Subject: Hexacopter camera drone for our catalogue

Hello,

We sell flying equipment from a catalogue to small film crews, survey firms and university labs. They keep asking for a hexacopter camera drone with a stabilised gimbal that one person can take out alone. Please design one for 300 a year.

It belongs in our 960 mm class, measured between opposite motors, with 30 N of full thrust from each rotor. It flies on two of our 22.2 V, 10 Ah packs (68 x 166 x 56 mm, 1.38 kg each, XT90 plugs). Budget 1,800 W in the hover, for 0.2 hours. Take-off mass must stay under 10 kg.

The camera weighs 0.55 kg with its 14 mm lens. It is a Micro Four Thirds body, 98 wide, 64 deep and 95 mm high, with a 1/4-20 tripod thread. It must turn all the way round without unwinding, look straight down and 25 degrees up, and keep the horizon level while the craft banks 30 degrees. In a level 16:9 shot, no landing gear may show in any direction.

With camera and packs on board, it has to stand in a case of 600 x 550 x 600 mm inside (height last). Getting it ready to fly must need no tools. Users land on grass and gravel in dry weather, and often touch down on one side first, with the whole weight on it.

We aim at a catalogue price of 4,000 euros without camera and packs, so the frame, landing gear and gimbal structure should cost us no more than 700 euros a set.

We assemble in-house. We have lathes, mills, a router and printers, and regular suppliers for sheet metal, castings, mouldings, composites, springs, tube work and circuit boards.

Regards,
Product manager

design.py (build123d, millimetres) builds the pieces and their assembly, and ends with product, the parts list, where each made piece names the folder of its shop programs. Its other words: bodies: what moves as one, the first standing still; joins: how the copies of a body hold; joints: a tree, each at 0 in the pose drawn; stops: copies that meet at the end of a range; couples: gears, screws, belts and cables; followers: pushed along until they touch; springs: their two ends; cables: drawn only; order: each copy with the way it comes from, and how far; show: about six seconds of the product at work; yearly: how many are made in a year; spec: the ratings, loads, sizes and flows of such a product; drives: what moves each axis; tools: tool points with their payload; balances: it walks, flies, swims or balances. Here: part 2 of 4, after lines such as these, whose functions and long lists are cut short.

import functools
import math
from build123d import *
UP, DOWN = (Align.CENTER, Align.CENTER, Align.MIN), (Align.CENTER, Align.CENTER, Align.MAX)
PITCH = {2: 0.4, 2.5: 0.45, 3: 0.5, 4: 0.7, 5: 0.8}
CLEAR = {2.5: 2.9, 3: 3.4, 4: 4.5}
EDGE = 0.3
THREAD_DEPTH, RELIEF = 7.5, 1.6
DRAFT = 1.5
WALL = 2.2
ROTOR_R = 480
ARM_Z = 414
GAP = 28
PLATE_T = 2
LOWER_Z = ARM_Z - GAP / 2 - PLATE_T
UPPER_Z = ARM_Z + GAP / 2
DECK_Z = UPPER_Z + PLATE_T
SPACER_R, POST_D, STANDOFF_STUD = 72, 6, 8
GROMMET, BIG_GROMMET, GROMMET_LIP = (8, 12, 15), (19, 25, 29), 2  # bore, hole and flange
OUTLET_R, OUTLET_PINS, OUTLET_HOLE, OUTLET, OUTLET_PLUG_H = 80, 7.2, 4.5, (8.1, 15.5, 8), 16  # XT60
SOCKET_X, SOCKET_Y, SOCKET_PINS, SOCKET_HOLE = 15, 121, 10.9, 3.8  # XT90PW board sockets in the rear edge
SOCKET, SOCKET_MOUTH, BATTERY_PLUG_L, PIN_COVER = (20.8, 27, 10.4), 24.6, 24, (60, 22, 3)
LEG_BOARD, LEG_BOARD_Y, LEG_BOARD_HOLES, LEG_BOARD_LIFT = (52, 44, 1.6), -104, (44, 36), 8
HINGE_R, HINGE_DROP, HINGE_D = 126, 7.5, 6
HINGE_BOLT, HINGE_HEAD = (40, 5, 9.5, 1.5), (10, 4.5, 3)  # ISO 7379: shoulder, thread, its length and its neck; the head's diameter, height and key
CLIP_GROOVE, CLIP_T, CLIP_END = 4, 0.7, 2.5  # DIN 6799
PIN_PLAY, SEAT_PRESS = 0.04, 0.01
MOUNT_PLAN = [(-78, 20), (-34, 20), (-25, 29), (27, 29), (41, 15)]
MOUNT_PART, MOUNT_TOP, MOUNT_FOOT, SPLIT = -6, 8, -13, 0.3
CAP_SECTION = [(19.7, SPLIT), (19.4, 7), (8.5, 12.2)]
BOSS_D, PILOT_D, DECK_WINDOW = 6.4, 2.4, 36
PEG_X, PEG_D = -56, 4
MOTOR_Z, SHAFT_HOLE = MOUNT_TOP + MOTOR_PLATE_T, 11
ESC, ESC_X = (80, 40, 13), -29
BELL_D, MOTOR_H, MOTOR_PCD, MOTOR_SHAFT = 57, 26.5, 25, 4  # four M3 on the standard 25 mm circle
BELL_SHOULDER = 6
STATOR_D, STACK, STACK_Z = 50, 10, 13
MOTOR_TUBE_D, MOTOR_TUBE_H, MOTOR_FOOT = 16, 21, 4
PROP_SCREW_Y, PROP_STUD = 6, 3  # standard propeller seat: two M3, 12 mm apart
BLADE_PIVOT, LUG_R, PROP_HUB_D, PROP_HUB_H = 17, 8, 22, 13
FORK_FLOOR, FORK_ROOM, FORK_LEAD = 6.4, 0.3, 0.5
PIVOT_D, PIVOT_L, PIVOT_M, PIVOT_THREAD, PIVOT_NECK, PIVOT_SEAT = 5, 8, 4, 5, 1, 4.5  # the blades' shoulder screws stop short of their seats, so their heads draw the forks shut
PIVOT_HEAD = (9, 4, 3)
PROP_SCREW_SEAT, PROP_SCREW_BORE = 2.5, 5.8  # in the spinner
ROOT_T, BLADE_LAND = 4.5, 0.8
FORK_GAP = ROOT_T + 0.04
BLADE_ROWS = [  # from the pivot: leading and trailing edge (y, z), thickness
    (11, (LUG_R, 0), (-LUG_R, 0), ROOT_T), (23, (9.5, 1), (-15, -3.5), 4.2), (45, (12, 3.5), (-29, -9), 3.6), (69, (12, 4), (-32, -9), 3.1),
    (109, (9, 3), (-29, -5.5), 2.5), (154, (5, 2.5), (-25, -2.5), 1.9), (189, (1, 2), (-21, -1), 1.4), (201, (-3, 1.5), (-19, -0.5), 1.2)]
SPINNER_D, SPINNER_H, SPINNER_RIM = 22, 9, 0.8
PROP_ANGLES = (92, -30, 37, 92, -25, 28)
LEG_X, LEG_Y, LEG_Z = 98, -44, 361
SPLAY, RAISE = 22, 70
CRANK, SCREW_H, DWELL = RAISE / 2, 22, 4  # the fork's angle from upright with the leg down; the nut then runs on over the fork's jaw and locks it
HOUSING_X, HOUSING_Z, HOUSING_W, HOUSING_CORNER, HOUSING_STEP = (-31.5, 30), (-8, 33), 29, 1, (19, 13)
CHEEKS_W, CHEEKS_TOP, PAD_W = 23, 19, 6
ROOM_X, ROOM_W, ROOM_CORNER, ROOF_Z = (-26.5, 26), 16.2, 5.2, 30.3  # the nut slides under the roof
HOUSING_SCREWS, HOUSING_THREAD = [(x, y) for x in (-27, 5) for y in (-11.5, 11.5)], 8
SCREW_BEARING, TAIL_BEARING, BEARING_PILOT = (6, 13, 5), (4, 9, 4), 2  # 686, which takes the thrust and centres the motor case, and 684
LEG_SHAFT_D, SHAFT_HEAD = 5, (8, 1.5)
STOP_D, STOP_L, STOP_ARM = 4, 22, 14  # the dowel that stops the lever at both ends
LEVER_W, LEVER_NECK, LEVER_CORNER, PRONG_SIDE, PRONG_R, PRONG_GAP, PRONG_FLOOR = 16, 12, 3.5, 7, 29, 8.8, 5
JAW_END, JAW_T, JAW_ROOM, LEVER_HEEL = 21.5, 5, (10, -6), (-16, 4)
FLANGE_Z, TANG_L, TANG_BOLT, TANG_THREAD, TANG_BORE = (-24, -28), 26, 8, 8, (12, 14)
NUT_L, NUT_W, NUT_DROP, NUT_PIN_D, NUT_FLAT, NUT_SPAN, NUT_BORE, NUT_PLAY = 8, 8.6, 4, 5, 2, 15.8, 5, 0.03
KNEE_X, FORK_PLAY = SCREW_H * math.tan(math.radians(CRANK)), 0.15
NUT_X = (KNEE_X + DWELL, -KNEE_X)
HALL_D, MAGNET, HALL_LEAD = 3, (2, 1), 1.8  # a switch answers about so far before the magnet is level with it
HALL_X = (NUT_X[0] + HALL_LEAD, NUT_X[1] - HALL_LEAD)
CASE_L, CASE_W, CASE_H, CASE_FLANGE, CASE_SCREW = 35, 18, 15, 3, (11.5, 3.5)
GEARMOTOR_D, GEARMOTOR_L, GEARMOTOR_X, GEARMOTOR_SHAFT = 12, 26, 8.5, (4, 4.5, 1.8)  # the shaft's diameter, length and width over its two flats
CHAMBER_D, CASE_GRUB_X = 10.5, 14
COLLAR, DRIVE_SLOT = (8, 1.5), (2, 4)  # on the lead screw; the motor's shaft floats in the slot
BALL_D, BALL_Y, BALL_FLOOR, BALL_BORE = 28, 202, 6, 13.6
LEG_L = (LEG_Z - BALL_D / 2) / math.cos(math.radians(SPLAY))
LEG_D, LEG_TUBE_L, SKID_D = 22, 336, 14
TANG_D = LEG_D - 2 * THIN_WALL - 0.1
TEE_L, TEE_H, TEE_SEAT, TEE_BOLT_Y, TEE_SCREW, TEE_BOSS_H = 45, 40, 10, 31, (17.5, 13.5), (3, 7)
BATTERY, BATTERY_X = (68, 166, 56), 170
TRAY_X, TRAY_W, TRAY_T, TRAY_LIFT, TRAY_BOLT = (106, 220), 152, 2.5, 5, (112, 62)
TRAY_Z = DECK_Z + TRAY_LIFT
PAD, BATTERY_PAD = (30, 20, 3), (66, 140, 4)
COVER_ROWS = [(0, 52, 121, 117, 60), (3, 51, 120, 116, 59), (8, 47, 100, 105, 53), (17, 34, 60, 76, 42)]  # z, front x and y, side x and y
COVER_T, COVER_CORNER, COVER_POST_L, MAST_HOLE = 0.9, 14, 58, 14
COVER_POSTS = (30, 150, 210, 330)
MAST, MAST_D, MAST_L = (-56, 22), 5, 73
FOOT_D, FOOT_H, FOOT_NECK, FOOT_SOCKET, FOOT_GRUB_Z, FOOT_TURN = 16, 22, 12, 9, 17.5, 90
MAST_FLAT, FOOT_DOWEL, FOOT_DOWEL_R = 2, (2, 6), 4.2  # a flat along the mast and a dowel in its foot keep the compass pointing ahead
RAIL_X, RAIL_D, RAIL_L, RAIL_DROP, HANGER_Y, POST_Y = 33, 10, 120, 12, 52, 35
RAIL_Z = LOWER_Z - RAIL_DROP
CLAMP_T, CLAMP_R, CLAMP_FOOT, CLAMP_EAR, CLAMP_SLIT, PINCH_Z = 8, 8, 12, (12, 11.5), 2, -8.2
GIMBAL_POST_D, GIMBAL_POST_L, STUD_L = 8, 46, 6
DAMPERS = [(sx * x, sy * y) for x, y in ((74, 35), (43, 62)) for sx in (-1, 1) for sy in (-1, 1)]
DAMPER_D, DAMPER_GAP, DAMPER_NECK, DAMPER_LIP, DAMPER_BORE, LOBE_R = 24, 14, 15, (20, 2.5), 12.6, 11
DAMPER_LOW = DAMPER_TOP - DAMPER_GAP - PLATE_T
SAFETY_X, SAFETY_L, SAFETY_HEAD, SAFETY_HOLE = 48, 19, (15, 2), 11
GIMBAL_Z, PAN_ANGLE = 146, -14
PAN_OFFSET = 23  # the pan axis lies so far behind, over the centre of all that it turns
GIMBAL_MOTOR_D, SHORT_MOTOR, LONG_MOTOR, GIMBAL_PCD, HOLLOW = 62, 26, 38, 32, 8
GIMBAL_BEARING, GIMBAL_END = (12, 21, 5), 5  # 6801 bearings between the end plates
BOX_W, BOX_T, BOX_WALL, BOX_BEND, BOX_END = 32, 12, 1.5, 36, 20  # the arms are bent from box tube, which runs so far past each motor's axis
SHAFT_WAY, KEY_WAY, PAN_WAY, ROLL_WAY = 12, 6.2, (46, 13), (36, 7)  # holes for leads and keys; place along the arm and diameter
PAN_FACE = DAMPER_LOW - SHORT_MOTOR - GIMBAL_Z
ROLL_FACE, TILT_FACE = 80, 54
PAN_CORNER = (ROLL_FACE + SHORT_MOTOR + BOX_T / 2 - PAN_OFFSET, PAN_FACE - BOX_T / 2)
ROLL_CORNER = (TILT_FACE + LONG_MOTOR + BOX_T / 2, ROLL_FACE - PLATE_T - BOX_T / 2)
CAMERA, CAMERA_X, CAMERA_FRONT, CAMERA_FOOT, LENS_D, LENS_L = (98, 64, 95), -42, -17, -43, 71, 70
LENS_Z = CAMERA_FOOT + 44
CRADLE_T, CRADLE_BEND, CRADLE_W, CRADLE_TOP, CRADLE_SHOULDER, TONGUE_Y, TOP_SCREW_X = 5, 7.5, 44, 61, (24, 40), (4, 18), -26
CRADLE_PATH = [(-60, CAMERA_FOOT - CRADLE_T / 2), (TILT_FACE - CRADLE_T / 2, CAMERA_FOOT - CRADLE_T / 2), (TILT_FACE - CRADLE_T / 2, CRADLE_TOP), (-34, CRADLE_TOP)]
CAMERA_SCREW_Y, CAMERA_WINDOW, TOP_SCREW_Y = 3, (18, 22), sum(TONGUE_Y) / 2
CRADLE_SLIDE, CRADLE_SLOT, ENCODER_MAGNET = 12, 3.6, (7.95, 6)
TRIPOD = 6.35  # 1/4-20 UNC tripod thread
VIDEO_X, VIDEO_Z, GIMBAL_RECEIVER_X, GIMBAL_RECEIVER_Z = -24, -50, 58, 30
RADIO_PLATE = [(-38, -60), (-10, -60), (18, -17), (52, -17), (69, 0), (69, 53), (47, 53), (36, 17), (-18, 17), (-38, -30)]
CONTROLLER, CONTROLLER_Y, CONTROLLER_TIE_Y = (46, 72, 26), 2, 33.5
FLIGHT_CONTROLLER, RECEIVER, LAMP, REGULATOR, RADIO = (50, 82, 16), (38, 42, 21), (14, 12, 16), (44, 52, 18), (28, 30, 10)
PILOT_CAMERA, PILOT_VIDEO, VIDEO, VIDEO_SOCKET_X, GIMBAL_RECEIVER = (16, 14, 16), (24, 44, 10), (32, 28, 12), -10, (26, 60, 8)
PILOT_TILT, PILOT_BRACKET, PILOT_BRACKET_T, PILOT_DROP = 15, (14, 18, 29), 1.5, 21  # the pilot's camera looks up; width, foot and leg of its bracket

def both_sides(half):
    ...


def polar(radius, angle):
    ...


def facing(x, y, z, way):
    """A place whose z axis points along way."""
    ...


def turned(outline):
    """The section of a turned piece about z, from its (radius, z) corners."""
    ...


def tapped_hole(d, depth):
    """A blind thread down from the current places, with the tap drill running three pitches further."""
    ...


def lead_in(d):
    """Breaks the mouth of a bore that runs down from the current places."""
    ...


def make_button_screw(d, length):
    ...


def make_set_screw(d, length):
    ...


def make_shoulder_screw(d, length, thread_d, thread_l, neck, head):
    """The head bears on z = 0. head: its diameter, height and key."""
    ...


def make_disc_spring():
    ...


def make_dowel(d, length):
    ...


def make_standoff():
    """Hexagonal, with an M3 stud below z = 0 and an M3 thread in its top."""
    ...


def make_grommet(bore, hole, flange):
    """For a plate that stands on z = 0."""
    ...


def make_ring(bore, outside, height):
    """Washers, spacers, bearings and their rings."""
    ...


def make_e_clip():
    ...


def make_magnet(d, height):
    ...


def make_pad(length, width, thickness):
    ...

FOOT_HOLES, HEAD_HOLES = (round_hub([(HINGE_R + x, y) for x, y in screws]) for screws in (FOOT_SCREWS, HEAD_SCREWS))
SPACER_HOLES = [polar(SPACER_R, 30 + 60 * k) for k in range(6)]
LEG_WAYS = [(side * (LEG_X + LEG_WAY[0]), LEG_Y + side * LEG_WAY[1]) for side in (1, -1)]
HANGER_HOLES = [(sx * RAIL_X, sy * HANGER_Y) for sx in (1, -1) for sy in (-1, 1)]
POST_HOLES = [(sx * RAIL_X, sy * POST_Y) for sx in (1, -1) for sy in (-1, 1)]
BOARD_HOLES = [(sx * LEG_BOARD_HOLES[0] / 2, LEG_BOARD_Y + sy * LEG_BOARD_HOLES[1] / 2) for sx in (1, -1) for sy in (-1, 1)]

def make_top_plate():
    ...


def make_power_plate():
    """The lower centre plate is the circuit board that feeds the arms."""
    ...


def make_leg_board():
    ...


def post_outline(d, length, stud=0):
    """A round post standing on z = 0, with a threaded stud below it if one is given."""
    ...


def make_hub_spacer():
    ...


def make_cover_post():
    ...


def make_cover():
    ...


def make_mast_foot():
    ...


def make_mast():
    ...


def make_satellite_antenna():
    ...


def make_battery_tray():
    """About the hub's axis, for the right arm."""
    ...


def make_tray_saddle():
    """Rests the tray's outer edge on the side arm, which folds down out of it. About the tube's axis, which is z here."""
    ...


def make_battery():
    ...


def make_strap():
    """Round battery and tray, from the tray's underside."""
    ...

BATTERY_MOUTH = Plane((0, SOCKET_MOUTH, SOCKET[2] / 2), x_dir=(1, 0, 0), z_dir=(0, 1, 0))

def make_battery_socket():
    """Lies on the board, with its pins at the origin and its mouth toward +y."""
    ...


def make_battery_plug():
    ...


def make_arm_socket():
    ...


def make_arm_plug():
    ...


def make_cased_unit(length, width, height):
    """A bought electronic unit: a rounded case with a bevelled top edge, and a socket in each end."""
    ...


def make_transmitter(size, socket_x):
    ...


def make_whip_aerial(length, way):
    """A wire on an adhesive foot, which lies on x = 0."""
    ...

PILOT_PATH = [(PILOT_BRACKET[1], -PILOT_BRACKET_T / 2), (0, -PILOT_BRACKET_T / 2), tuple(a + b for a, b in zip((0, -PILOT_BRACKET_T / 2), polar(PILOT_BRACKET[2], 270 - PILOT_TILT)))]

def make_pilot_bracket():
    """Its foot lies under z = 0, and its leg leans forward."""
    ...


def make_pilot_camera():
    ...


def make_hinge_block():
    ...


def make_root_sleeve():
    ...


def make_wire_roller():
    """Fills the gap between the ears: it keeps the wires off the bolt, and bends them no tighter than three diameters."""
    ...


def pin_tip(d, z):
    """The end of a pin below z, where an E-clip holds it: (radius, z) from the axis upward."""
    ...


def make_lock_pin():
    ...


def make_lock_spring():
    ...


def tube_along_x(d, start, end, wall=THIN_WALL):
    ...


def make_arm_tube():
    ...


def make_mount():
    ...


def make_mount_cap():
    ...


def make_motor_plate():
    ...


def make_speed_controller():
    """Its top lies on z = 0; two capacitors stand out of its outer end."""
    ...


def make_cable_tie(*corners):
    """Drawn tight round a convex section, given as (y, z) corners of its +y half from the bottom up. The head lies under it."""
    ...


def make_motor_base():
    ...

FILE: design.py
@functools.cache
def make_windings(bore, stack):
    """Twelve wound teeth; the middle of the stack lies on z = 0."""
    with BuildPart() as stator:
        Cylinder(STATOR_D / 2, stack)
        Cylinder(STATOR_D / 2 - 1.5, stack + 5)
        Cylinder(bore / 2, stack + 5, mode=Mode.SUBTRACT)
        with PolarLocations(bore / 2 + 3, 12):
            Box(STATOR_D / 2, 2, stack + 5, align=(Align.MIN, Align.CENTER, Align.CENTER), mode=Mode.SUBTRACT)
    return stator.part


def magnets(z, height, outside):
    """Fourteen magnets round the stator, bonded into a skirt of that bore."""
    with BuildSketch(Plane.XY.offset(z)) as poles:
        with PolarLocations(STATOR_D / 2 + 0.3, 14):
            Rectangle(outside / 2 - STATOR_D / 2 - 0.2, 8, align=(Align.MIN, Align.CENTER))
    extrude(poles.sketch, amount=height / 2, both=True)


def make_motor_bell():
    r, top = BELL_D / 2, MOTOR_H
    with BuildPart() as bell:
        revolve(turned([(0, -0.7), (2.8, -0.7), (2.8, 0), (MOTOR_SHAFT / 2, 0), (MOTOR_SHAFT / 2, MOTOR_TUBE_H), (2.8, MOTOR_TUBE_H), (2.8, 21.5), (10, 21.5), (12, 23.5), (23, 23.5), (r - 1.3, 20),
                        (r - 1.3, 5), (r, 5), (r, 25.5), (PROP_HUB_D / 2, 25.5), (PROP_HUB_D / 2, top), (MOTOR_SHAFT / 2, top),
                        (MOTOR_SHAFT / 2, top + PROP_HUB_H + PROP_STUD), (0, top + PROP_HUB_H + PROP_STUD)]), Axis.Z)
        fillet(bell.edges().filter_by(GeomType.CIRCLE).filter_by(lambda e: abs(e.radius - r) < 0.01).sort_by(Axis.Z)[-1], BELL_SHOULDER)
        magnets(STACK_Z, STACK + 2, BELL_D - 2.6)
        with Locations((0, 0, top)):
            with PolarLocations(17, 6):
                Cylinder(4.5, 5, align=DOWN, mode=Mode.SUBTRACT)  # cooling windows
            with Locations((0, PROP_SCREW_Y), (0, -PROP_SCREW_Y)):
                Cylinder(1.5, 5, align=DOWN, mode=Mode.SUBTRACT)
    return bell.part


FORK_X = BLADE_PIVOT - LUG_R - FORK_ROOM


def make_propeller_hub():
    with BuildPart() as hub:
        Cylinder(PROP_HUB_D / 2, PROP_HUB_H, align=UP)
        with BuildSketch():
            SlotCenterToCenter(2 * BLADE_PIVOT, 2 * LUG_R)
        extrude(amount=PROP_HUB_H)
        fillet(hub.edges().filter_by(Axis.Z).filter_by(lambda e: abs(abs(e.center().Y) - LUG_R) < 0.01 and abs(e.center().X) < BLADE_PIVOT - 1), 3.5)
        with Locations((0, 0, FORK_FLOOR)):
            with PolarLocations(FORK_X, 2):
                Box(20, 30, FORK_GAP, align=(Align.MIN, Align.CENTER, Align.MIN), mode=Mode.SUBTRACT)
        with Locations(facing(0, 0, 0, (0, 0, -1))):
            Cylinder(MOTOR_SHAFT / 2 + 0.05, PROP_HUB_H, align=DOWN, mode=Mode.SUBTRACT)
            lead_in(MOTOR_SHAFT + 0.1)
        with Locations((0, PROP_SCREW_Y), (0, -PROP_SCREW_Y)):
            Cylinder(1.6, PROP_HUB_H, align=UP, mode=Mode.SUBTRACT)
        with Locations((BLADE_PIVOT, 0, PIVOT_SEAT), (-BLADE_PIVOT, 0, PIVOT_SEAT)):
            Cylinder(PIVOT_M / 2, PIVOT_SEAT, align=DOWN, mode=Mode.SUBTRACT)
            Cylinder(PIVOT_D / 2, PROP_HUB_H, align=UP, mode=Mode.SUBTRACT)
    return hub.part


def camber(row, hand, count=7):
    """Points of a blade section's mean line from the leading edge back, each with the half thickness there."""
    x, nose, tail, thick = row
    for k in range(count):
        t = (1 - math.cos(math.pi * k / (count - 1))) / 4 + k / (count - 1) / 2
        flat = row is BLADE_ROWS[0]
        bow = 0 if flat else 0.14 * (nose[0] - tail[0]) * t * (1 - t)
        half = thick / 2 if flat else BLADE_LAND / 2 + (thick - BLADE_LAND) * 1.3 * math.sqrt(t) * (1 - t)
        yield Vector(x, hand * (nose[0] + t * (tail[0] - nose[0])), nose[1] + t * (tail[1] - nose[1]) + bow), half


def airfoil(row, hand):
    upper, lower = ([point + Vector(0, 0, side * half) for point, half in camber(row, hand)] for side in (1, -1))
    steps = list(range(len(upper)))
    return Face(Wire([Edge.make_spline(upper, parameters=steps), Edge.make_line(upper[-1], lower[-1]), Edge.make_spline(lower[::-1], parameters=steps), Edge.make_line(lower[0], upper[0])]))


def make_left_blade():
    """Turns anticlockwise, seen from above. Blades are weighed, and fitted in pairs that agree within 0.05 g."""
    with BuildPart() as blade:
        loft([airfoil(row, 1) for row in BLADE_ROWS])
        with BuildSketch():
            Circle(LUG_R)
            Rectangle(BLADE_ROWS[0][0], 2 * LUG_R, align=(Align.MIN, Align.CENTER))
        extrude(amount=ROOT_T / 2, both=True)
        chamfer(blade.edges().filter_by(GeomType.CIRCLE), FORK_LEAD)  # leads the root into the fork
        Cylinder(PIVOT_D / 2 + 0.1, 2 * ROOT_T, mode=Mode.SUBTRACT)
    return blade.part


def make_right_blade():
    with BuildPart() as blade:
        mirror(make_left_blade(), Plane.XZ)
    return blade.part


def make_spinner():
    with BuildPart() as spinner:
        with BuildSketch(Plane.XZ):
            with BuildLine():
                Polyline((0, SPINNER_H), (0, 0), (SPINNER_D / 2, 0), (SPINNER_D / 2, SPINNER_RIM))
                TangentArc((SPINNER_D / 2, SPINNER_RIM), (SPINNER_D / 2 - SPINNER_H + SPINNER_RIM, SPINNER_H), tangent=(0, 1))
                Line((SPINNER_D / 2 - SPINNER_H + SPINNER_RIM, SPINNER_H), (0, SPINNER_H))
            make_face()
        revolve(axis=Axis.Z)
        Cylinder(MOTOR_SHAFT / 2 + 0.05, PROP_STUD + 0.5, align=UP, mode=Mode.SUBTRACT)
        with Locations((0, PROP_SCREW_Y, SPINNER_H), (0, -PROP_SCREW_Y, SPINNER_H)):
            CounterBoreHole(1.6, PROP_SCREW_BORE / 2, SPINNER_H - PROP_SCREW_SEAT)  # the same two screws hold spinner and hub
    return spinner.part


# ---------------------------------------------------------------- leg

def in_fork(along, across=0):
    """A place on the lever's fork with the leg down; across runs inward from the slot's middle line."""
    return tuple(a + b for a, b in zip(polar(along, 90 - CRANK), polar(across, 180 - CRANK)))


STOP_AT = polar(STOP_ARM, 90 - CRANK + RAISE + math.degrees(math.asin((PRONG_SIDE + STOP_D / 2) / STOP_ARM)))
HOUSING_TOP = LOWER_Z - LEG_Z
BEARING_X = HOUSING_X[1] + BEARING_PILOT - SCREW_BEARING[2]


def make_leg_housing():
    """Closed above and at its sides; screw, nut and fork run in lithium grease."""
    length, middle = HOUSING_X[1] - HOUSING_X[0], sum(HOUSING_X) / 2
    with BuildPart() as housing:
        for width, bottom in ((CHEEKS_W, HOUSING_Z[0]), (HOUSING_W, CHEEKS_TOP)):
            with BuildSketch(Plane.XY.offset(bottom)):
                with Locations((middle, 0)):
                    RectangleRounded(length, width, HOUSING_CORNER)
            extrude(amount=HOUSING_Z[1] - bottom)
        with Locations(*[(x, y, HOUSING_Z[1]) for x, y in HOUSING_SCREWS]):
            Box(PAD_W, PAD_W, HOUSING_TOP - HOUSING_Z[1], align=UP)
        with Locations((HOUSING_STEP[0], 0, HOUSING_STEP[1])):
            Box(20, HOUSING_W, 30, align=(Align.MIN, Align.CENTER, Align.MAX), mode=Mode.SUBTRACT)
        with BuildSketch(Plane.XY.offset(ROOF_Z)):
            with Locations((sum(ROOM_X) / 2, 0)):
                RectangleRounded(ROOM_X[1] - ROOM_X[0], ROOM_W, ROOM_CORNER)
        extrude(amount=HOUSING_Z[0] - ROOF_Z, mode=Mode.SUBTRACT)
        with Locations(facing(HOUSING_X[1], 0, SCREW_H, (1, 0, 0))):  # both bearing seats, in line
            Cylinder((SCREW_BEARING[1] - SEAT_PRESS) / 2, HOUSING_X[1] - BEARING_X, align=DOWN, mode=Mode.SUBTRACT)
            Cylinder(CHAMBER_D / 2, 10, align=DOWN, mode=Mode.SUBTRACT)
            Cylinder((TAIL_BEARING[1] - SEAT_PRESS) / 2, length, align=DOWN, mode=Mode.SUBTRACT)
            lead_in(SCREW_BEARING[1] - SEAT_PRESS)
        with Locations(facing(HOUSING_X[0], 0, SCREW_H, (-1, 0, 0))):
            lead_in(TAIL_BEARING[1] - SEAT_PRESS)
        with Locations(*[facing(HOUSING_X[1], side * CASE_SCREW[0], SCREW_H + CASE_SCREW[1], (1, 0, 0)) for side in (-1, 1)]):
            tapped_hole(2.5, 6)
        with Locations(*[(x, y, HOUSING_TOP) for x, y in HOUSING_SCREWS]):
            tapped_hole(3, HOUSING_THREAD)
        for (x, z), d in (((0, 0), LEG_SHAFT_D), (STOP_AT, STOP_D - SEAT_PRESS)):
            with Locations(facing(x, CHEEKS_W / 2, z, (0, 1, 0))):
                Cylinder(d / 2, CHEEKS_W, align=DOWN, mode=Mode.SUBTRACT)
                lead_in(d)
        with Locations(*[facing(x, 0, SCREW_H, (0, 1, 0)) for x in HALL_X]):
            Cylinder(HALL_D / 2 + 0.05, HOUSING_W, align=UP, mode=Mode.SUBTRACT)
    return housing.part


def make_motor_case():
    """Its flange lies on z = 0, and the gearmotor goes in from +z."""
    with BuildPart() as case:
        with BuildSketch():
            RectangleRounded(HOUSING_W, CASE_H, 1)
            with Locations(CASE_SCREW, (-CASE_SCREW[0], CASE_SCREW[1])):
                Circle(CLEAR[2.5] / 2, mode=Mode.SUBTRACT)
        extrude(amount=CASE_FLANGE)
        with BuildSketch():
            RectangleRounded(CASE_W, CASE_H, 1)
        extrude(amount=CASE_L)
        for d, z in ((CHAMBER_D, 0), (GEARMOTOR_D, GEARMOTOR_X)):
            with Locations((0, 0, z)):
                Cylinder(d / 2, CASE_L, align=UP, mode=Mode.SUBTRACT)
        with Locations((0, 0, CASE_L)):
            lead_in(GEARMOTOR_D)
        with Locations(facing(0, 0, 0, (0, 0, -1))):
            Cylinder(SCREW_BEARING[1] / 2 + 0.01, BEARING_PILOT, align=DOWN, mode=Mode.SUBTRACT)  # centres on the screw's bearing, and holds it in
            lead_in(SCREW_BEARING[1] + 0.02)
        with Locations(facing(0, 0, CASE_GRUB_X, (1, 0, 0))):
            Cylinder(1.5, CASE_W, align=UP, mode=Mode.SUBTRACT)
    return case.part


def make_gearmotor():
    with BuildPart() as motor:
        revolve(turned([(GEARMOTOR_SHAFT[0] / 2 + 0.05, 0), (GEARMOTOR_D / 2 - 0.02, 0), (GEARMOTOR_D / 2 - 0.02, 11), (5.6, 11), (5.6, 11.5), (GEARMOTOR_D / 2 - 0.02, 11.5), (GEARMOTOR_D / 2 - 0.02, GEARMOTOR_L),
                        (0, GEARMOTOR_L), (0, 4.1), (GEARMOTOR_SHAFT[0] / 2 + 0.05, 4.1)]), Axis.Z)
        with Locations((-3.5, 0, GEARMOTOR_L), (3.5, 0, GEARMOTOR_L)):
            Box(0.5, 1.8, 2, align=UP)
    return motor.part


def make_gearmotor_shaft():
    d, length, flats = GEARMOTOR_SHAFT
    with BuildPart() as shaft:
        Cylinder(d / 2, 4, align=UP)
        with BuildSketch():
            Circle(d / 2)
            Rectangle(d, flats, mode=Mode.INTERSECT)
        extrude(amount=-length)
    return shaft.part


COLLAR_Z = BEARING_X - ROOM_X[0]
THREAD_Z = (1, COLLAR_Z - COLLAR[1] - RELIEF)
CLIP_Z = COLLAR_Z + SCREW_BEARING[2]
SCREW_END = HOUSING_X[1] + GEARMOTOR_X - 1 - ROOM_X[0]
TAIL_R, JOURNAL_R, ROOT_R = TAIL_BEARING[0] / 2, SCREW_BEARING[0] / 2, NUT_BORE / 2 - 0.7 * PITCH[NUT_BORE]
LEAD_SCREW_OUTLINE = [(0, -TAIL_BEARING[2]), (TAIL_R - EDGE, -TAIL_BEARING[2]), (TAIL_R, EDGE - TAIL_BEARING[2]), (TAIL_R, THREAD_Z[0]), (NUT_BORE / 2, THREAD_Z[0]),
                      (NUT_BORE / 2, THREAD_Z[1]), (ROOT_R, THREAD_Z[1]), (ROOT_R, COLLAR_Z - COLLAR[1]), (COLLAR[0] / 2, COLLAR_Z - COLLAR[1]), (COLLAR[0] / 2, COLLAR_Z), (JOURNAL_R, COLLAR_Z),
                      (JOURNAL_R, CLIP_Z), (CLIP_GROOVE / 2, CLIP_Z), (CLIP_GROOVE / 2, CLIP_Z + CLIP_T + 0.1), (JOURNAL_R, CLIP_Z + CLIP_T + 0.1),
                      (JOURNAL_R, SCREW_END - EDGE), (JOURNAL_R - EDGE, SCREW_END), (0, SCREW_END)]


def make_lead_screw():
    """The larger bearing lies between its collar and an E-clip; the tail bearing only steadies it."""
    with BuildPart() as screw:
        revolve(turned(LEAD_SCREW_OUTLINE), Axis.Z)
        with Locations((0, 0, SCREW_END)):
            Box(COLLAR[0], *DRIVE_SLOT, align=DOWN, mode=Mode.SUBTRACT)
    return screw.part


NUT_TOP = ROOF_Z - SCREW_H - NUT_PLAY


def nut_pin():
    """Its flat lies on the lever's jaw when the leg is locked."""
    with BuildSketch() as pin:
        Circle(NUT_PIN_D / 2 - FORK_PLAY)
        with Locations((0, NUT_PLAY - NUT_FLAT)):
            Rectangle(NUT_PIN_D, NUT_PIN_D, align=(Align.CENTER, Align.MAX), mode=Mode.SUBTRACT)
    return pin.sketch


def make_cross_nut():
    """A landing goes from the jaw through the pins and the nut's back into the housing's roof, past the screw."""
    with BuildPart() as nut:
        with Locations((0, 0, -NUT_DROP)):
            Box(NUT_L, NUT_W, NUT_DROP + NUT_TOP, align=UP)
        extrude(Plane.XZ * nut_pin(), amount=NUT_SPAN / 2, both=True)
        with Locations(facing(0, 0, 0, (1, 0, 0))):
            Cylinder(NUT_BORE / 2, NUT_L, mode=Mode.SUBTRACT)
        with Locations(facing(0, NUT_SPAN / 2, 0, (0, 1, 0))):
            Cylinder(MAGNET[0] / 2 + 0.025, MAGNET[1], align=DOWN, mode=Mode.SUBTRACT)
    return nut.part


def make_hall_switch():
    with BuildPart() as switch:
        Cylinder(HALL_D / 2, 8, align=UP)
    return switch.part


JAW_Z, SLOT_R = SCREW_H - NUT_FLAT, SCREW_H - EDGE


def lever_side():
    """Before the slot is cut. The heel lies on the stop pin with the leg down, and the prong's back with the leg up."""
    heel = STOP_AT[1] - STOP_D / 2
    crotch = in_fork((heel - in_fork(0, PRONG_SIDE)[1]) / in_fork(1)[1], PRONG_SIDE)
    head = [(0, -LEVER_NECK + 3), (JAW_END, JAW_Z - JAW_T), (JAW_END, JAW_Z), in_fork(PRONG_R, NUT_PIN_D / 2), in_fork(PRONG_R, PRONG_SIDE), crotch, (LEVER_HEEL[0], heel), (LEVER_HEEL[0], heel - LEVER_HEEL[1])]
    with BuildSketch() as side:
        Rectangle(LEVER_NECK, -FLANGE_Z[0], align=(Align.CENTER, Align.MAX))
        with Locations((0, FLANGE_Z[0])):
            Rectangle(LEG_D, FLANGE_Z[0] - FLANGE_Z[1], align=(Align.CENTER, Align.MAX))
        with Locations(Rot(0, 0, -SPLAY)):
            Polygon(*head, align=None)
        fillet([v for v in side.vertices() if abs(v.X) < LEVER_NECK / 2 + 1], LEVER_CORNER)
    return side.sketch


def make_leg_lever():
    """About the leg's shaft, with the leg along -z."""
    with BuildPart() as lever:
        with BuildSketch(Plane.XZ):
            add(lever_side())
            with Locations(Rot(0, 0, 90 - CRANK - SPLAY) * Pos(SLOT_R - NUT_PIN_D / 2, 0)):
                SlotOverall(PRONG_R, NUT_PIN_D, align=(Align.MIN, Align.CENTER), mode=Mode.SUBTRACT)
            with Locations(Rot(0, 0, -SPLAY) * Pos(KNEE_X, JAW_Z)):
                Rectangle(10, 10, align=Align.MIN, mode=Mode.SUBTRACT)  # the jaw's top lies along the screw with the leg down
            Circle(LEG_SHAFT_D / 2, mode=Mode.SUBTRACT)
        extrude(amount=LEVER_W / 2, both=True)
        with Locations(facing(0, LEVER_W / 2, 0, (0, 1, 0))):
            lead_in(LEG_SHAFT_D)
        with BuildSketch(Plane.XY.offset(FLANGE_Z[1])):
            Circle(TANG_D / 2)
            Rectangle(LEG_D, LEVER_W, mode=Mode.INTERSECT)
        extrude(amount=-TANG_L)
        with Locations((0, 0, FLANGE_Z[1] - TANG_L)):
            Cylinder(TANG_BORE[0] / 2, TANG_BORE[1], align=UP, mode=Mode.SUBTRACT)
        with Locations((0, 0, PRONG_FLOOR)):
            Box(80, PRONG_GAP, 40, align=UP, mode=Mode.SUBTRACT)
        with BuildSketch(Plane.XY.offset(JAW_ROOM[1])):
            with Locations((JAW_ROOM[0], 0)):
                RectangleRounded(30, PRONG_GAP, LEVER_CORNER, align=(Align.MIN, Align.CENTER))  # the screw passes here with the leg up
        extrude(amount=20, mode=Mode.SUBTRACT)
        with Locations(*[facing(way * TANG_D / 2, 0, FLANGE_Z[1] - TANG_BOLT, (way, 0, 0)) for way in (1, -1)]):
            Cylinder(1.5, TANG_THREAD, align=DOWN, mode=Mode.SUBTRACT)
            Cylinder((3 - PITCH[3]) / 2, TANG_D, align=DOWN, mode=Mode.SUBTRACT)
    return lever.part


LEG_SHAFT_OUTLINE = [*pin_tip(LEG_SHAFT_D - PIN_PLAY, -CHEEKS_W - 0.1), ((LEG_SHAFT_D - PIN_PLAY) / 2, 0), (SHAFT_HEAD[0] / 2, 0), (SHAFT_HEAD[0] / 2, SHAFT_HEAD[1]), (0, SHAFT_HEAD[1])]


def make_leg_shaft():
    with BuildPart() as shaft:
        revolve(turned(LEG_SHAFT_OUTLINE), Axis.Z)
    return shaft.part


LEG_TUBE_HOLES = (TANG_BOLT, LEG_L + FLANGE_Z[1] - TEE_BOLT_Y)


def make_leg_tube():
    with BuildPart() as tube:
        tube_along_x(LEG_D, 0, LEG_TUBE_L)
        with Locations(*[(x, 0, 0) for x in LEG_TUBE_HOLES]):
            Cylinder(1.6, 30, mode=Mode.SUBTRACT)
    return tube.part


def make_skid_tube():
    with BuildPart() as tube:
        tube_along_x(SKID_D, -BALL_Y - BALL_FLOOR, BALL_Y + BALL_FLOOR)
        Cylinder(PEG_D / 2 + 0.1, 2 * SKID_D, mode=Mode.SUBTRACT)
    return tube.part


def tee_bores(grow=0):
    """The two tube seats of a tee, grown by a wall if one is given: the skid lies along x, the leg along y."""
    r = LEG_D / 2
    with BuildPart() as bores:
        with BuildSketch():
            if grow:
                Polygon((0, 0), (SKID_D / 2 + 1, 0), (r + grow, TEE_SEAT - 2), (r + grow, 60), (0, 60), align=None)
            else:
                Polygon((0, 0), (SKID_D / 2 - 1.5, 0), (r - 1.5, TEE_SEAT - 1), (r, TEE_SEAT - 0.5), (r, 60), (0, 60), align=None)
        revolve(axis=Axis.Y)
        with Locations(facing(0, 0, 0, (1, 0, 0))):
            Cylinder(SKID_D / 2 + grow, 80)
    return bores.part


def make_tee_half():
    with BuildPart() as tee:
        add(tee_bores(WALL))
        with BuildSketch():
            with Locations((0, TEE_H)):
                Rectangle(TEE_L, 60, align=(Align.CENTER, Align.MAX))
        extrude(amount=20, taper=DRAFT, mode=Mode.INTERSECT)
        with BuildSketch() as web:
            Polygon((-TEE_L / 2 + 1, 0), (TEE_L / 2 - 1, 0), (TEE_L / 2 - 1, TEE_SCREW[1] + 3), (LEG_D / 2, TEE_SCREW[1] + 9), (-LEG_D / 2, TEE_SCREW[1] + 9), (-TEE_L / 2 + 1, TEE_SCREW[1] + 3), align=None)
            fillet(web.vertices().group_by(Axis.Y)[1], 3)
        extrude(amount=TEE_BOSS_H[0], taper=DRAFT)
        with Locations((-TEE_SCREW[0], TEE_SCREW[1])):
            Cone(BOSS_D / 2 + 0.15, BOSS_D / 2, TEE_BOSS_H[1], align=UP)
        with Locations((0, TEE_BOLT_Y, LEG_D / 2 + WALL + 0.3)):
            Cone(4.2, 3.5, 3, align=DOWN)
        add(tee_bores(), mode=Mode.SUBTRACT)
        with Locations((0, 0, SKID_D / 2 + 0.5)):
            Cone(PEG_D / 2 - 0.1, PEG_D / 2, 2.5, align=DOWN)  # keys the skid
        with Locations((0, 0, SPLIT)):
            Box(100, 100, 5, align=DOWN, mode=Mode.SUBTRACT)  # the halves close on the tubes, not on each other
        for place, d in (((0, TEE_BOLT_Y), 3.2), (TEE_SCREW, 3.2), ((-TEE_SCREW[0], TEE_SCREW[1]), PILOT_D)):
            with Locations(place):
                Cylinder(d / 2, 40, mode=Mode.SUBTRACT)
    return tee.part


def make_skid_ball():
    with BuildPart() as ball:
        Sphere(BALL_D / 2)
        with Locations((0, 0, BALL_FLOOR)):
            Cylinder(BALL_BORE / 2, BALL_D, align=DOWN, mode=Mode.SUBTRACT)
        with Locations((0, 0, 3 - BALL_D / 2)):
            Box(BALL_D, BALL_D, 5, align=DOWN, mode=Mode.SUBTRACT)
    return ball.part


# ---------------------------------------------------------------- gimbal

def make_rail():
    with BuildPart() as rail:
        tube_along_x(RAIL_D, -RAIL_L / 2, RAIL_L / 2)
    return rail.part


def clamp_outline():
    with BuildSketch() as outline:
        Circle(CLAMP_R)
        Rectangle(CLAMP_FOOT, RAIL_DROP, align=(Align.CENTER, Align.MIN))
        Rectangle(*CLAMP_EAR, align=(Align.CENTER, Align.MAX))
        fillet([v for v in outline.vertices() if abs(math.hypot(v.X, v.Y) - CLAMP_R) < 0.01 and abs(v.Y) > 1], 3.5)
    return outline.sketch


def make_rail_clamp():
    """About the rail, which lies along z; its foot points to +y."""
    with BuildPart() as clamp:
        with BuildSketch():
            add(clamp_outline())
            Circle(RAIL_D / 2, mode=Mode.SUBTRACT)
            Rectangle(CLAMP_SLIT, 20, align=(Align.CENTER, Align.MAX), mode=Mode.SUBTRACT)
        extrude(amount=CLAMP_T / 2, both=True)
        with Locations((0, 0, CLAMP_T / 2), facing(0, 0, -CLAMP_T / 2, (0, 0, -1))):
            lead_in(RAIL_D)
        with Locations(facing(0, 0, 0, (0, 1, 0))):
            Cylinder(2, RAIL_DROP, align=UP, mode=Mode.SUBTRACT)
        with Locations(facing(0, PINCH_Z, 0, (1, 0, 0))):
            Cylinder(CLEAR[2.5] / 2, CLAMP_EAR[0], align=UP, mode=Mode.SUBTRACT)
            Cylinder(1.25, CLAMP_EAR[0], align=DOWN, mode=Mode.SUBTRACT)
    return clamp.part


def make_gimbal_post():
    with BuildPart() as post:
        revolve(turned(post_outline(GIMBAL_POST_D, GIMBAL_POST_L, 4)), Axis.Z)
        with Locations((0, 0, GIMBAL_POST_L)):
            tapped_hole(4, THREAD_DEPTH)
    return post.part


GIMBAL_SCREWS = [polar(GIMBAL_PCD / 2, 45 + 90 * k) for k in range(4)]
SAFETY_HOLES = [(SAFETY_X, 0), (-SAFETY_X, 0)]


def damper_outline():
    with BuildSketch() as plate:
        Polygon(*both_sides([(-60, 12), *sorted(p for p in DAMPERS if p[1] > 0), (60, 12)]), align=None)
        offset(amount=LOBE_R)
        fillet([v for v in plate.vertices() if abs(v.Y) < 15], 10)
        with Locations(*DAMPERS):
            Circle(DAMPER_NECK / 2, mode=Mode.SUBTRACT)
        with Locations((0, 52), (0, -52)):
            SlotOverall(44, 18, mode=Mode.SUBTRACT)
    return plate.sketch


def make_upper_damper_plate():
    with BuildPart() as plate:
        with BuildSketch():
            add(damper_outline())
            Circle(20, mode=Mode.SUBTRACT)
            with Locations(*POST_HOLES):
                Circle(CLEAR[4] / 2, mode=Mode.SUBTRACT)
            with Locations(*SAFETY_HOLES):
                Circle(CLEAR[3] / 2, mode=Mode.SUBTRACT)
        extrude(amount=PLATE_T)
    return plate.part


def make_lower_damper_plate():
    with BuildPart() as plate:
        with BuildSketch():
            add(damper_outline())
            Circle(SHAFT_WAY / 2, mode=Mode.SUBTRACT)
            with Locations(*GIMBAL_SCREWS):
                Circle(CLEAR[3] / 2, mode=Mode.SUBTRACT)
            with Locations(*SAFETY_HOLES):
                Circle(SAFETY_HOLE / 2, mode=Mode.SUBTRACT)
        extrude(amount=PLATE_T)
    return plate.part


def damper_core():
    h, r = DAMPER_GAP / 2 - 1.5, DAMPER_BORE / 2
    with BuildPart() as core:
        with BuildSketch(Plane.XZ):
            with BuildLine():
                Polyline((r, h), (r, 30), (0, 30), (0, -30), (r, -30), (r, -h))
                ThreePointArc((r, -h), (DAMPER_D / 2 - 2.6, 0), (r, h))
            make_face()
        revolve(axis=Axis.Z)
    return core.part


def make_damper():
    h, lip, neck = DAMPER_GAP / 2, DAMPER_LIP[0] / 2, DAMPER_NECK / 2
    half = [(lip - 1, h), (neck, h), (neck, h + PLATE_T), (lip, h + PLATE_T), (lip, h + PLATE_T + 1), (neck, h + PLATE_T + DAMPER_LIP[1]), (0, h + PLATE_T + DAMPER_LIP[1])]
    with BuildPart() as damper:
        with BuildSketch(Plane.XZ):
            with BuildLine():
                Polyline(*half, *[(r, -z) for r, z in reversed(half)])
                ThreePointArc(half[0], (DAMPER_D / 2, 0), (half[0][0], -h))
            make_face()
        revolve(axis=Axis.Z)
        add(damper_core(), mode=Mode.SUBTRACT)
    return damper.part


SAFETY_OUTLINE = [(0, -SAFETY_HEAD[1]), (SAFETY_HEAD[0] / 2, -SAFETY_HEAD[1]), (SAFETY_HEAD[0] / 2, 0), (POST_D / 2, 0), (POST_D / 2, SAFETY_L - EDGE), (POST_D / 2 - EDGE, SAFETY_L), (0, SAFETY_L)]


def make_safety_pin():
    """Hangs free through the lower plate, and catches it if the dampers tear out."""
    with BuildPart() as pin:
        revolve(turned(SAFETY_OUTLINE), Axis.Z)
        with Locations((0, 0, SAFETY_L)):
            tapped_hole(3, THREAD_DEPTH)
    return pin.part


@functools.cache
def make_gimbal_stator(length):
    r, (_, seat, width), top = GIMBAL_MOTOR_D / 2, GIMBAL_BEARING, length - GIMBAL_END - 0.5
    with BuildPart() as stator:
        revolve(turned([(seat / 2, 0), (r - 0.5, 0), (r, 0.5), (r, 0.3 * length), (r - 1.5, 0.3 * length), (r - 1.5, GIMBAL_END), (13, GIMBAL_END), (13, top), (seat / 2, top), (seat / 2, top - width),
                        (seat / 2 - 1, top - width), (seat / 2 - 1, width + 1), (seat / 2, width + 1)]), Axis.Z)
        with Locations(*GIMBAL_SCREWS):
            Cylinder(1.5, GIMBAL_END, align=UP, mode=Mode.SUBTRACT)
    return stator.part


@functools.cache
def make_gimbal_rotor(length):
    r, shaft, cap = GIMBAL_MOTOR_D / 2, GIMBAL_BEARING[0] / 2, length - GIMBAL_END
    with BuildPart() as rotor:
        revolve(turned([(HOLLOW / 2, 0.3), (shaft + 1, 0.3), (shaft + 1, 1), (shaft, 1), (shaft, cap - 0.5), (shaft + 1, cap - 0.5), (shaft + 1, cap), (r - 3, cap), (r - 3, 0.3 * length + 0.5), (r, 0.3 * length + 0.5),
                        (r, length - 1.5), (r - 1.5, length), (HOLLOW / 2, length)]), Axis.Z)
        magnets(0.55 * length, 0.35 * length, GIMBAL_MOTOR_D - 6)
        with Locations(*[(x, y, length) for x, y in GIMBAL_SCREWS]):
            Cylinder(1.5, GIMBAL_END, align=DOWN, mode=Mode.SUBTRACT)
    return rotor.part


def make_slip_ring_body():
    with BuildPart() as body:
        revolve(turned([(HOLLOW / 2 + 0.1, 0), (10, 0), (10, 1.5), (6.2, 1.5), (6.2, 16), (0, 16), (0, 10.2), (HOLLOW / 2 + 0.1, 10.2)]), Axis.Z)
    return body.part


def make_slip_ring_rotor():
    with BuildPart() as rotor:
        Cylinder(HOLLOW / 2 - 0.05, 20)
    return rotor.part


def strip(path, plane, thickness, radius):
    """The edge view of a bent bracket, from the corners of its middle line."""
    with BuildSketch(plane) as edge:
        with BuildLine():
            FilletPolyline(*path, radius=radius + thickness / 2)
        trace(line_width=thickness)
    return edge.sketch


def box_arm(corner, plane):
    """Box tube, bent once in that plane: from one axis along to the corner, and down to the other."""
    path = [(-BOX_END, corner[1]), corner, (corner[0], -BOX_END)]
    with BuildLine(plane) as middle:
        FilletPolyline(*path, radius=BOX_BEND)
    with BuildSketch(Plane(plane.from_local_coords(path[0]), x_dir=plane.z_dir, z_dir=plane.x_dir)) as section:
        RectangleRounded(BOX_W, BOX_T, BOX_WALL)
        Rectangle(BOX_W - 2 * BOX_WALL, BOX_T - 2 * BOX_WALL, mode=Mode.SUBTRACT)
    sweep(section.sketch, path=middle.wire())


def motor_holes(face):
    """Holes in a box arm for the motor on that face, each as (place, diameter): screws and shaft in the near wall, the key's ways in the far one."""
    near, far = Location(face), Location(face) * Pos(0, 0, -BOX_T) * Rot(180, 0, 0)
    return [(near, SHAFT_WAY), *[(wall * Pos(x, y), d) for wall, d in ((near, CLEAR[3]), (far, KEY_WAY)) for x, y in GIMBAL_SCREWS]]

PAN_ARM_HOLES = [*motor_holes(Plane.XY.offset(PAN_FACE)), *motor_holes(Plane.XZ.offset(BOX_T / 2 - PAN_CORNER[0])), (facing(0, PAN_WAY[0], PAN_FACE - BOX_T, (0, 0, -1)), PAN_WAY[1])]
ROLL_ARM_HOLES = [*motor_holes(Plane.ZX.offset(ROLL_FACE - PLATE_T)), *motor_holes(Plane.ZY.offset(BOX_T / 2 - ROLL_CORNER[0])),
                  (facing(ROLL_CORNER[0] + BOX_T / 2, 0, 0, (1, 0, 0)), SHAFT_WAY), (facing(ROLL_WAY[0], ROLL_CORNER[1], BOX_W / 2, (0, 0, 1)), ROLL_WAY[1])]


def wall_holes(holes):
    for place, d in holes:
        with Locations(place):
            Cylinder(d / 2, 2 * BOX_WALL + 1, mode=Mode.SUBTRACT)


def make_pan_arm():
    """About the pan axis."""
    with BuildPart() as arm:
        box_arm(PAN_CORNER, Plane.YZ)
        wall_holes(PAN_ARM_HOLES)
    return arm.part


def make_roll_arm():
    with BuildPart() as arm:
        box_arm(ROLL_CORNER, Plane.XY)
        wall_holes(ROLL_ARM_HOLES)
    return arm.part


def make_radio_plate():
    """Clamped between roll motor and roll arm; it carries the video transmitter and the gimbal's receiver."""
    with BuildPart() as plate:
        with BuildSketch() as outline:
            Polygon(*RADIO_PLATE, align=None)
            fillet(outline.vertices(), 4)
            Circle(SHAFT_WAY / 2, mode=Mode.SUBTRACT)
            with Locations(*GIMBAL_SCREWS):
                Circle(CLEAR[3] / 2, mode=Mode.SUBTRACT)
        extrude(amount=PLATE_T)
    return plate.part


def cradle_slots():
    """The cradle slides up and down on the tilt motor, to balance the camera."""
    with BuildSketch() as slots:
        with Locations(*GIMBAL_SCREWS):
            SlotCenterToCenter(CRADLE_SLIDE, CRADLE_SLOT, rotation=90)
    return slots.sketch


def cradle_waste(length):
    """Above the motor, the cradle narrows to its tongue."""
    with BuildSketch() as waste:
        for edge, tongue in zip((-CRADLE_W / 2, CRADLE_W / 2), TONGUE_Y):
            corners = [(edge, CRADLE_SHOULDER[0]), (tongue, CRADLE_SHOULDER[1]), (tongue, length), (edge, length)]
            Polygon(*corners[::1 if edge < 0 else -1], align=None)
    return waste.sketch


def make_cradle():
    with BuildPart() as cradle:
        extrude(strip(CRADLE_PATH, Plane.XZ, CRADLE_T, CRADLE_BEND), amount=CRADLE_W / 2, both=True)
        extrude(Plane.YZ.offset(TILT_FACE) * cradle_slots(), amount=-CRADLE_T, mode=Mode.SUBTRACT)
        extrude(Plane.YZ * cradle_waste(2 * CRADLE_TOP), amount=2 * TILT_FACE, both=True, mode=Mode.SUBTRACT)
        with BuildSketch(Plane.XY.offset(CAMERA_FOOT)):
            with Locations((CAMERA_X, CAMERA_SCREW_Y)):
                RectangleRounded(*CAMERA_WINDOW, TRIPOD / 2)  # the camera slides sideways in it to balance roll, and fore and aft to balance tilt
        extrude(amount=-CRADLE_T, mode=Mode.SUBTRACT)
        with Locations((TOP_SCREW_X, TOP_SCREW_Y, CRADLE_TOP)):
            Cylinder(2, CRADLE_T, mode=Mode.SUBTRACT)
    return cradle.part


def make_camera_body():
    """Its tripod thread lies at the origin."""
    front, axis = CAMERA_FRONT - CAMERA_SCREW_Y, LENS_Z - CAMERA_FOOT
    with BuildPart() as camera:
        with Locations((0, front + CAMERA[1] / 2, 0)):
            Box(*CAMERA, align=UP)
        fillet(camera.edges().filter_by(Axis.Y), 6)
        chamfer(camera.faces().filter_by(Axis.Y).edges(), 1.5)
        with Locations(facing(0, front, axis, (0, -1, 0))):
            Cylinder(20, 6, align=DOWN, mode=Mode.SUBTRACT)
        with Locations(facing(0, front + 3, axis, (0, -1, 0))):
            Cylinder(22, 3, align=DOWN, mode=Mode.SUBTRACT)  # Micro Four Thirds bayonet
        with Locations(facing(43.5, front, axis + 2, (0, -1, 0)), facing(39, front, 16, (0, -1, 0))):
            Cylinder(3.5, 2, align=UP)
        with Locations(facing(-35, front, 85, (0, -1, 0))):
            Cylinder(2, 1, align=UP)
        with Locations((0, front + CAMERA[1], CAMERA[2] / 2)):
            Box(70, 1, 52, mode=Mode.SUBTRACT)  # the screen
        with Locations((CAMERA[0] / 2, front + 44, 44)):
            Box(2, 16, 40, mode=Mode.SUBTRACT)
        Cylinder(TRIPOD / 2, 7, align=UP, mode=Mode.SUBTRACT)
    return camera.part


def make_lens():
    r = LENS_D / 2
    with BuildPart() as lens:
        revolve(turned([(0, -6), (22, -6), (22, -3), (20, -3), (20, 0), (r + 4, 0), (r + 4, 8), (r + 1, 11), (r + 1, 24), (r, 24), (r, 27), (r + 2, 27), (r + 2, 47), (r, 47), (r, 52), (r + 1, 53), (r + 1, 59), (r, 60),
                        (r, LENS_L), (r - 3, LENS_L), (r - 4, LENS_L - 6), (0, LENS_L - 6)]), Axis.Z)
    return lens.part


def make_lens_glass():
    r = LENS_D / 2 - 4
    with BuildPart() as glass:
        with BuildSketch(Plane.XZ):
            with BuildLine():
                Polyline((0, 4), (0, 0), (r, 0), (r, 1))
                TangentArc((0, 4), (r, 1), tangent=(1, 0))
            make_face()
        revolve(axis=Axis.Z)
    return glass.part


def make_camera_screw():
    with BuildPart() as screw:
        revolve(turned([(0, -CRADLE_T - 5), (TRIPOD / 2, -CRADLE_T - 5), (TRIPOD / 2, 0), (18, 0), (19, 1), (19, 6), (18, 7), (0, 7)]), Axis.Z)
        with PolarLocations(20.5, 12):
            Cylinder(3, 7, align=UP, mode=Mode.SUBTRACT)
    return screw.part


def make_encoder():
    with BuildPart() as encoder:
        Cylinder(11, 4, align=UP)
        Cylinder(SHAFT_WAY / 2 - 0.1, BOX_T - 4, align=DOWN)  # reaches through the arm to the magnet
        with Locations((0, 0, 4)):
            Box(12, 8, 4, align=UP)
    return encoder.part


# ---------------------------------------------------------------- places

X, Y, Z = Vector(1, 0, 0), Vector(0, 1, 0), Vector(0, 0, 1)
FLIP = Rot(180, 0, 0)
ARMS = [Pos(0, 0, ARM_Z) * Rot(0, 0, 60 * k) for k in range(6)]  # right, right rear, left rear, left, left front, right front
HINGES = [arm * Pos(HINGE_R, 0, 0) for arm in ARMS]
MOUNTS = [arm * Pos(ROTOR_R, 0, 0) for arm in ARMS]
MOTORS = [mount * Pos(0, 0, MOTOR_Z) for mount in MOUNTS]
BELLS = [motor * Rot(0, 0, angle - 60 * k) for k, (motor, angle) in enumerate(zip(MOTORS, PROP_ANGLES))]
PROPS = [bell * Pos(0, 0, MOTOR_H) for bell in BELLS]
BLADES = [prop * Rot(0, 0, turn) * Pos(BLADE_PIVOT, 0, FORK_FLOOR + ROOT_T / 2) for prop in PROPS for turn in (0, 180)]
SIDES = [Rot(0, 0, 0), Rot(0, 0, 180)]
DRIVES = [Pos(side * LEG_X, LEG_Y, LEG_Z) * turn for side, turn in zip((1, -1), SIDES)]
ALONG_X = Location(Plane.YZ)
CASES = [drive * Pos(HOUSING_X[1], 0, SCREW_H) * ALONG_X for drive in DRIVES]
SCREWS = [drive * Pos(ROOM_X[0], 0, SCREW_H) * ALONG_X for drive in DRIVES]
NUTS = [drive * Pos(NUT_X[0], 0, SCREW_H) for drive in DRIVES]
LEGS = [drive * Rot(0, -SPLAY, 0) for drive in DRIVES]
TEES = [leg * Pos(0, 0, -LEG_L) * ALONG_X for leg in LEGS]
SHAFTS = [facing(side * LEG_X, LEG_Y - CHEEKS_W / 2, LEG_Z, -Y) for side in (1, -1)]
HANGERS = [Location(Plane((x, y, RAIL_Z), x_dir=(1, 0, 0), z_dir=-Y)) * Rot(0, 180 * (x < 0), 0) for x, y in HANGER_HOLES]
CARRIERS = [Location(Plane((x, y, RAIL_Z), x_dir=(1, 0, 0), z_dir=Y)) * Rot(0, 180 * (x < 0), 0) for x, y in POST_HOLES]
PAN = Pos(0, 0, GIMBAL_Z) * Rot(0, 0, PAN_ANGLE)
GIMBAL = PAN * Pos(0, -PAN_OFFSET, 0)
PAN_MOTOR = Pos(0, 0, DAMPER_LOW) * FLIP
PAN_ROTOR = PAN * Pos(0, 0, DAMPER_LOW - GIMBAL_Z) * FLIP
ROLL_MOTOR = GIMBAL * Pos(0, ROLL_FACE + SHORT_MOTOR, 0) * Rot(90, 0, 0)
TILT_MOTOR = GIMBAL * Pos(TILT_FACE + LONG_MOTOR, 0, 0) * Rot(0, -90, 0)
GIMBAL_MOTORS = [(PAN_MOTOR, SHORT_MOTOR), (ROLL_MOTOR, SHORT_MOTOR), (TILT_MOTOR, LONG_MOTOR)]
LENS = GIMBAL * Pos(CAMERA_X, CAMERA_FRONT, LENS_Z) * Rot(90, 0, 0)
CAMERA_TOP = CAMERA_FOOT + CAMERA[2]
CONTROLLER_TOP = PAN_FACE - BOX_T
PLATE_TOP = LOWER_Z + PLATE_T
OUTLETS = [arm * Pos(OUTLET_R, 0, -GAP / 2) * Rot(0, 0, 90) for arm in ARMS]
SOCKETS = [Pos(side * SOCKET_X, SOCKET_Y, PLATE_TOP) for side in (1, -1)]
BATTERY_Z = TRAY_Z + TRAY_T + BATTERY_PAD[2]
COVER_Z = DECK_Z + COVER_POST_L - COVER_ROWS[-1][0]
MAST_Z = DECK_Z + FOOT_H - FOOT_SOCKET
RECEIVER_AT = ARMS[5] * Pos(125, -14, DECK_Z - ARM_Z) * Rot(0, 0, 90)
LAMP_AT = Pos(16, -128, DECK_Z)
FOOT_AT = Pos(*MAST, DECK_Z) * Rot(0, 0, FOOT_TURN)
MONITORS = [Pos(side * (BATTERY_X + 11), BATTERY[1] / 2, BATTERY_Z + BATTERY[2] / 2) * Rot(-90, 0, 0) for side in (1, -1)]
REGULATOR_AT = Pos(0, -42.5, LOWER_Z) * FLIP
PILOT_BRACKET_AT = Pos(-14, -62, LOWER_Z - REGULATOR[2])
PILOT_CAMERA_AT = PILOT_BRACKET_AT * Pos(0, *PILOT_PATH[1]) * Rot(-PILOT_TILT, 0, 0) * Pos(0, -(PILOT_BRACKET_T + PILOT_CAMERA[1]) / 2, PILOT_CAMERA[2] / 2 - PILOT_DROP)
RADIO_PAD_AT = Pos(77, LEG_Y + CHEEKS_W / 2, 366) * Rot(-90, 0, 0)
RADIO_AT = RADIO_PAD_AT * Pos(3, 6, PAD[2]) * Rot(0, 0, -25)
RADIO_AERIAL_AT = DRIVES[0] * Pos(54, -CASE_W / 2, SCREW_H) * Rot(0, 0, 90)
PILOT_VIDEO_AT = Pos(-112, -76, LOWER_Z) * FLIP * Rot(0, 0, 90)
VIDEO_AT = GIMBAL * Pos(VIDEO_X, ROLL_FACE, VIDEO_Z) * Rot(-90, 0, 0)
GIMBAL_RECEIVER_AT = GIMBAL * Pos(GIMBAL_RECEIVER_X, ROLL_FACE, GIMBAL_RECEIVER_Z) * Rot(-90, 0, 0)

if __name__ == "__main__":
    block, sleeve, lock_pin, lock_spring, e_clip, arm_tube = make_hinge_block(), make_root_sleeve(), make_lock_pin(), make_lock_spring(), make_e_clip(), make_arm_tube()
    mount, cap, motor_plate, esc = make_mount(), make_mount_cap(), make_motor_plate(), make_speed_controller()
    motor_base, bell, prop_hub, left_blade, right_blade, spinner = make_motor_base(), make_motor_bell(), make_propeller_hub(), make_left_blade(), make_right_blade(), make_spinner()
    housing, case, gearmotor, gearmotor_shaft, lead_screw = make_leg_housing(), make_motor_case(), make_gearmotor(), make_gearmotor_shaft(), make_lead_screw()
    cross_nut, magnet, hall, lever, leg_shaft = make_cross_nut(), make_magnet(*MAGNET), make_hall_switch(), make_leg_lever(), make_leg_shaft()
    leg_tube, skid, tee, ball = make_leg_tube(), make_skid_tube(), make_tee_half(), make_skid_ball()
    spacer, cover_post, tray, saddle, battery, strap = make_hub_spacer(), make_cover_post(), make_battery_tray(), make_tray_saddle(), make_battery(), make_strap()
    socket, plug, rail, clamp, gimbal_post, damper, safety_pin = make_battery_socket(), make_battery_plug(), make_rail(), make_rail_clamp(), make_gimbal_post(), make_damper(), make_safety_pin()
    outlet, arm_plug, standoff, roller, disc_spring = make_arm_socket(), make_arm_plug(), make_standoff(), make_wire_roller(), make_disc_spring()
    pivot, hinge_bolt = make_shoulder_screw(PIVOT_D, PIVOT_L, PIVOT_M, PIVOT_THREAD, PIVOT_NECK, PIVOT_HEAD), make_shoulder_screw(HINGE_D, *HINGE_BOLT, HINGE_HEAD)
    arm_tie = make_cable_tie((ESC[1] / 2, MOUNT_FOOT - ESC[2]), (MOUNT_PLAN[0][1], MOUNT_PART), *CAP_SECTION)
    box_tie = make_cable_tie((CONTROLLER[0] / 2, -CONTROLLER[2]), (CONTROLLER[0] / 2, 0), *[(BOX_W / 2 - BOX_WALL + y, BOX_T - BOX_WALL + z) for y, z in (polar(BOX_WALL, a) for a in (30, 60, 90))])
    assembly = Compound(children=[
        Pos(0, 0, LOWER_Z) * make_power_plate(),  # Power plate-1
        Pos(0, 0, UPPER_Z) * make_top_plate(),  # Top plate-1
        *[Pos(x, y, ARM_Z - GAP / 2) * spacer for x, y in SPACER_HOLES],  # Hub spacer
        *[Pos(x, y, LOWER_Z) * FLIP * make_button_screw(3, 8) for x, y in FOOT_HOLES + SPACER_HOLES],  # Lower screw
        *[Pos(x, y, DECK_Z) * make_button_screw(3, 8) for x, y in [p for p in HEAD_HOLES if abs(p[0]) < HINGE_R] + SPACER_HOLES[1::3]],  # Upper screw
        *[at * socket for at in SOCKETS],  # Battery socket
        *[at * Location(BATTERY_MOUTH) * plug for at in SOCKETS],  # Battery plug
        Pos(0, SOCKET_Y, LOWER_Z - PIN_COVER[2]) * make_pad(*PIN_COVER),  # Pin cover-1
        *[at * outlet for at in OUTLETS],  # Arm socket
        *[at * Pos(0, 0, OUTLET[2]) * arm_plug for at in OUTLETS],  # Arm plug
        Pos(0, LEG_BOARD_Y, LOWER_Z + PLATE_T + LEG_BOARD_LIFT) * make_leg_board(),  # Leg board-1
        *[Pos(x, y, LOWER_Z + PLATE_T) * make_ring(3, 6, LEG_BOARD_LIFT) for x, y in BOARD_HOLES],  # Board spacer
        *[Pos(x, y, LOWER_Z + PLATE_T + LEG_BOARD_LIFT + LEG_BOARD[2]) * make_button_screw(3, 5) for x, y in BOARD_HOLES],  # Board screw
        *[Pos(x, y, LOWER_Z) * FLIP * make_button_screw(3, 6) for x, y in BOARD_HOLES],  # Board foot screw
        *[Pos(x, y, LOWER_Z) * make_grommet(*GROMMET) for x, y in LEG_WAYS],  # Grommet
        Pos(0, 0, LOWER_Z) * make_grommet(*BIG_GROMMET),  # Middle grommet-1
        *[Pos(*polar(SPACER_R, a), DECK_Z) * cover_post for a in COVER_POSTS],  # Cover post
        Pos(0, 0, COVER_Z) * make_cover(),  # Cover-1
        *[Pos(*polar(SPACER_R, a), DECK_Z + COVER_POST_L + COVER_T) * make_button_screw(3, 6) for a in COVER_POSTS],  # Cover screw
        FOOT_AT * make_mast_foot(),  # Mast foot-1
        FOOT_AT * Pos(FOOT_DOWEL_R, 0, -PLATE_T) * make_dowel(*FOOT_DOWEL),  # Foot dowel-1
        FOOT_AT * facing(MAST_FLAT + 4, 0, FOOT_GRUB_Z, X) * make_set_screw(3, 4),  # Mast set screw-1
        Pos(*MAST, UPPER_Z) * FLIP * make_button_screw(3, 8),  # Mast screw-1
        FOOT_AT * Pos(0, 0, MAST_Z - DECK_Z) * make_mast(),  # Mast-1
        FOOT_AT * Pos(0, 0, MAST_Z - DECK_Z + MAST_L) * make_satellite_antenna(),  # Satellite antenna-1
        *[Pos(0, y, DECK_Z) * make_pad(*PAD) for y in (-25, 25)],  # Foam pad
        RECEIVER_AT * Pos(0, -7, 0) * make_pad(*PAD),  # Foam pad
        RADIO_PAD_AT * make_pad(*PAD),  # Foam pad
        Pos(0, 0, DECK_Z + PAD[2]) * make_cased_unit(*FLIGHT_CONTROLLER),  # Flight controller-1
        RECEIVER_AT * Pos(0, 0, PAD[2]) * make_cased_unit(*RECEIVER),  # Receiver-1
        LAMP_AT * make_cased_unit(*LAMP),  # Status lamp-1
        REGULATOR_AT * make_cased_unit(*REGULATOR),  # Regulator-1
        RADIO_AT * make_cased_unit(*RADIO),  # Telemetry radio-1
        RADIO_AERIAL_AT * make_whip_aerial(82, (-1, -12, -4)),  # Telemetry aerial-1
        PILOT_BRACKET_AT * make_pilot_bracket(),  # Pilot bracket-1
        PILOT_CAMERA_AT * make_pilot_camera(),  # Pilot camera-1
        PILOT_VIDEO_AT * make_transmitter(PILOT_VIDEO, 0),  # Pilot video transmitter-1
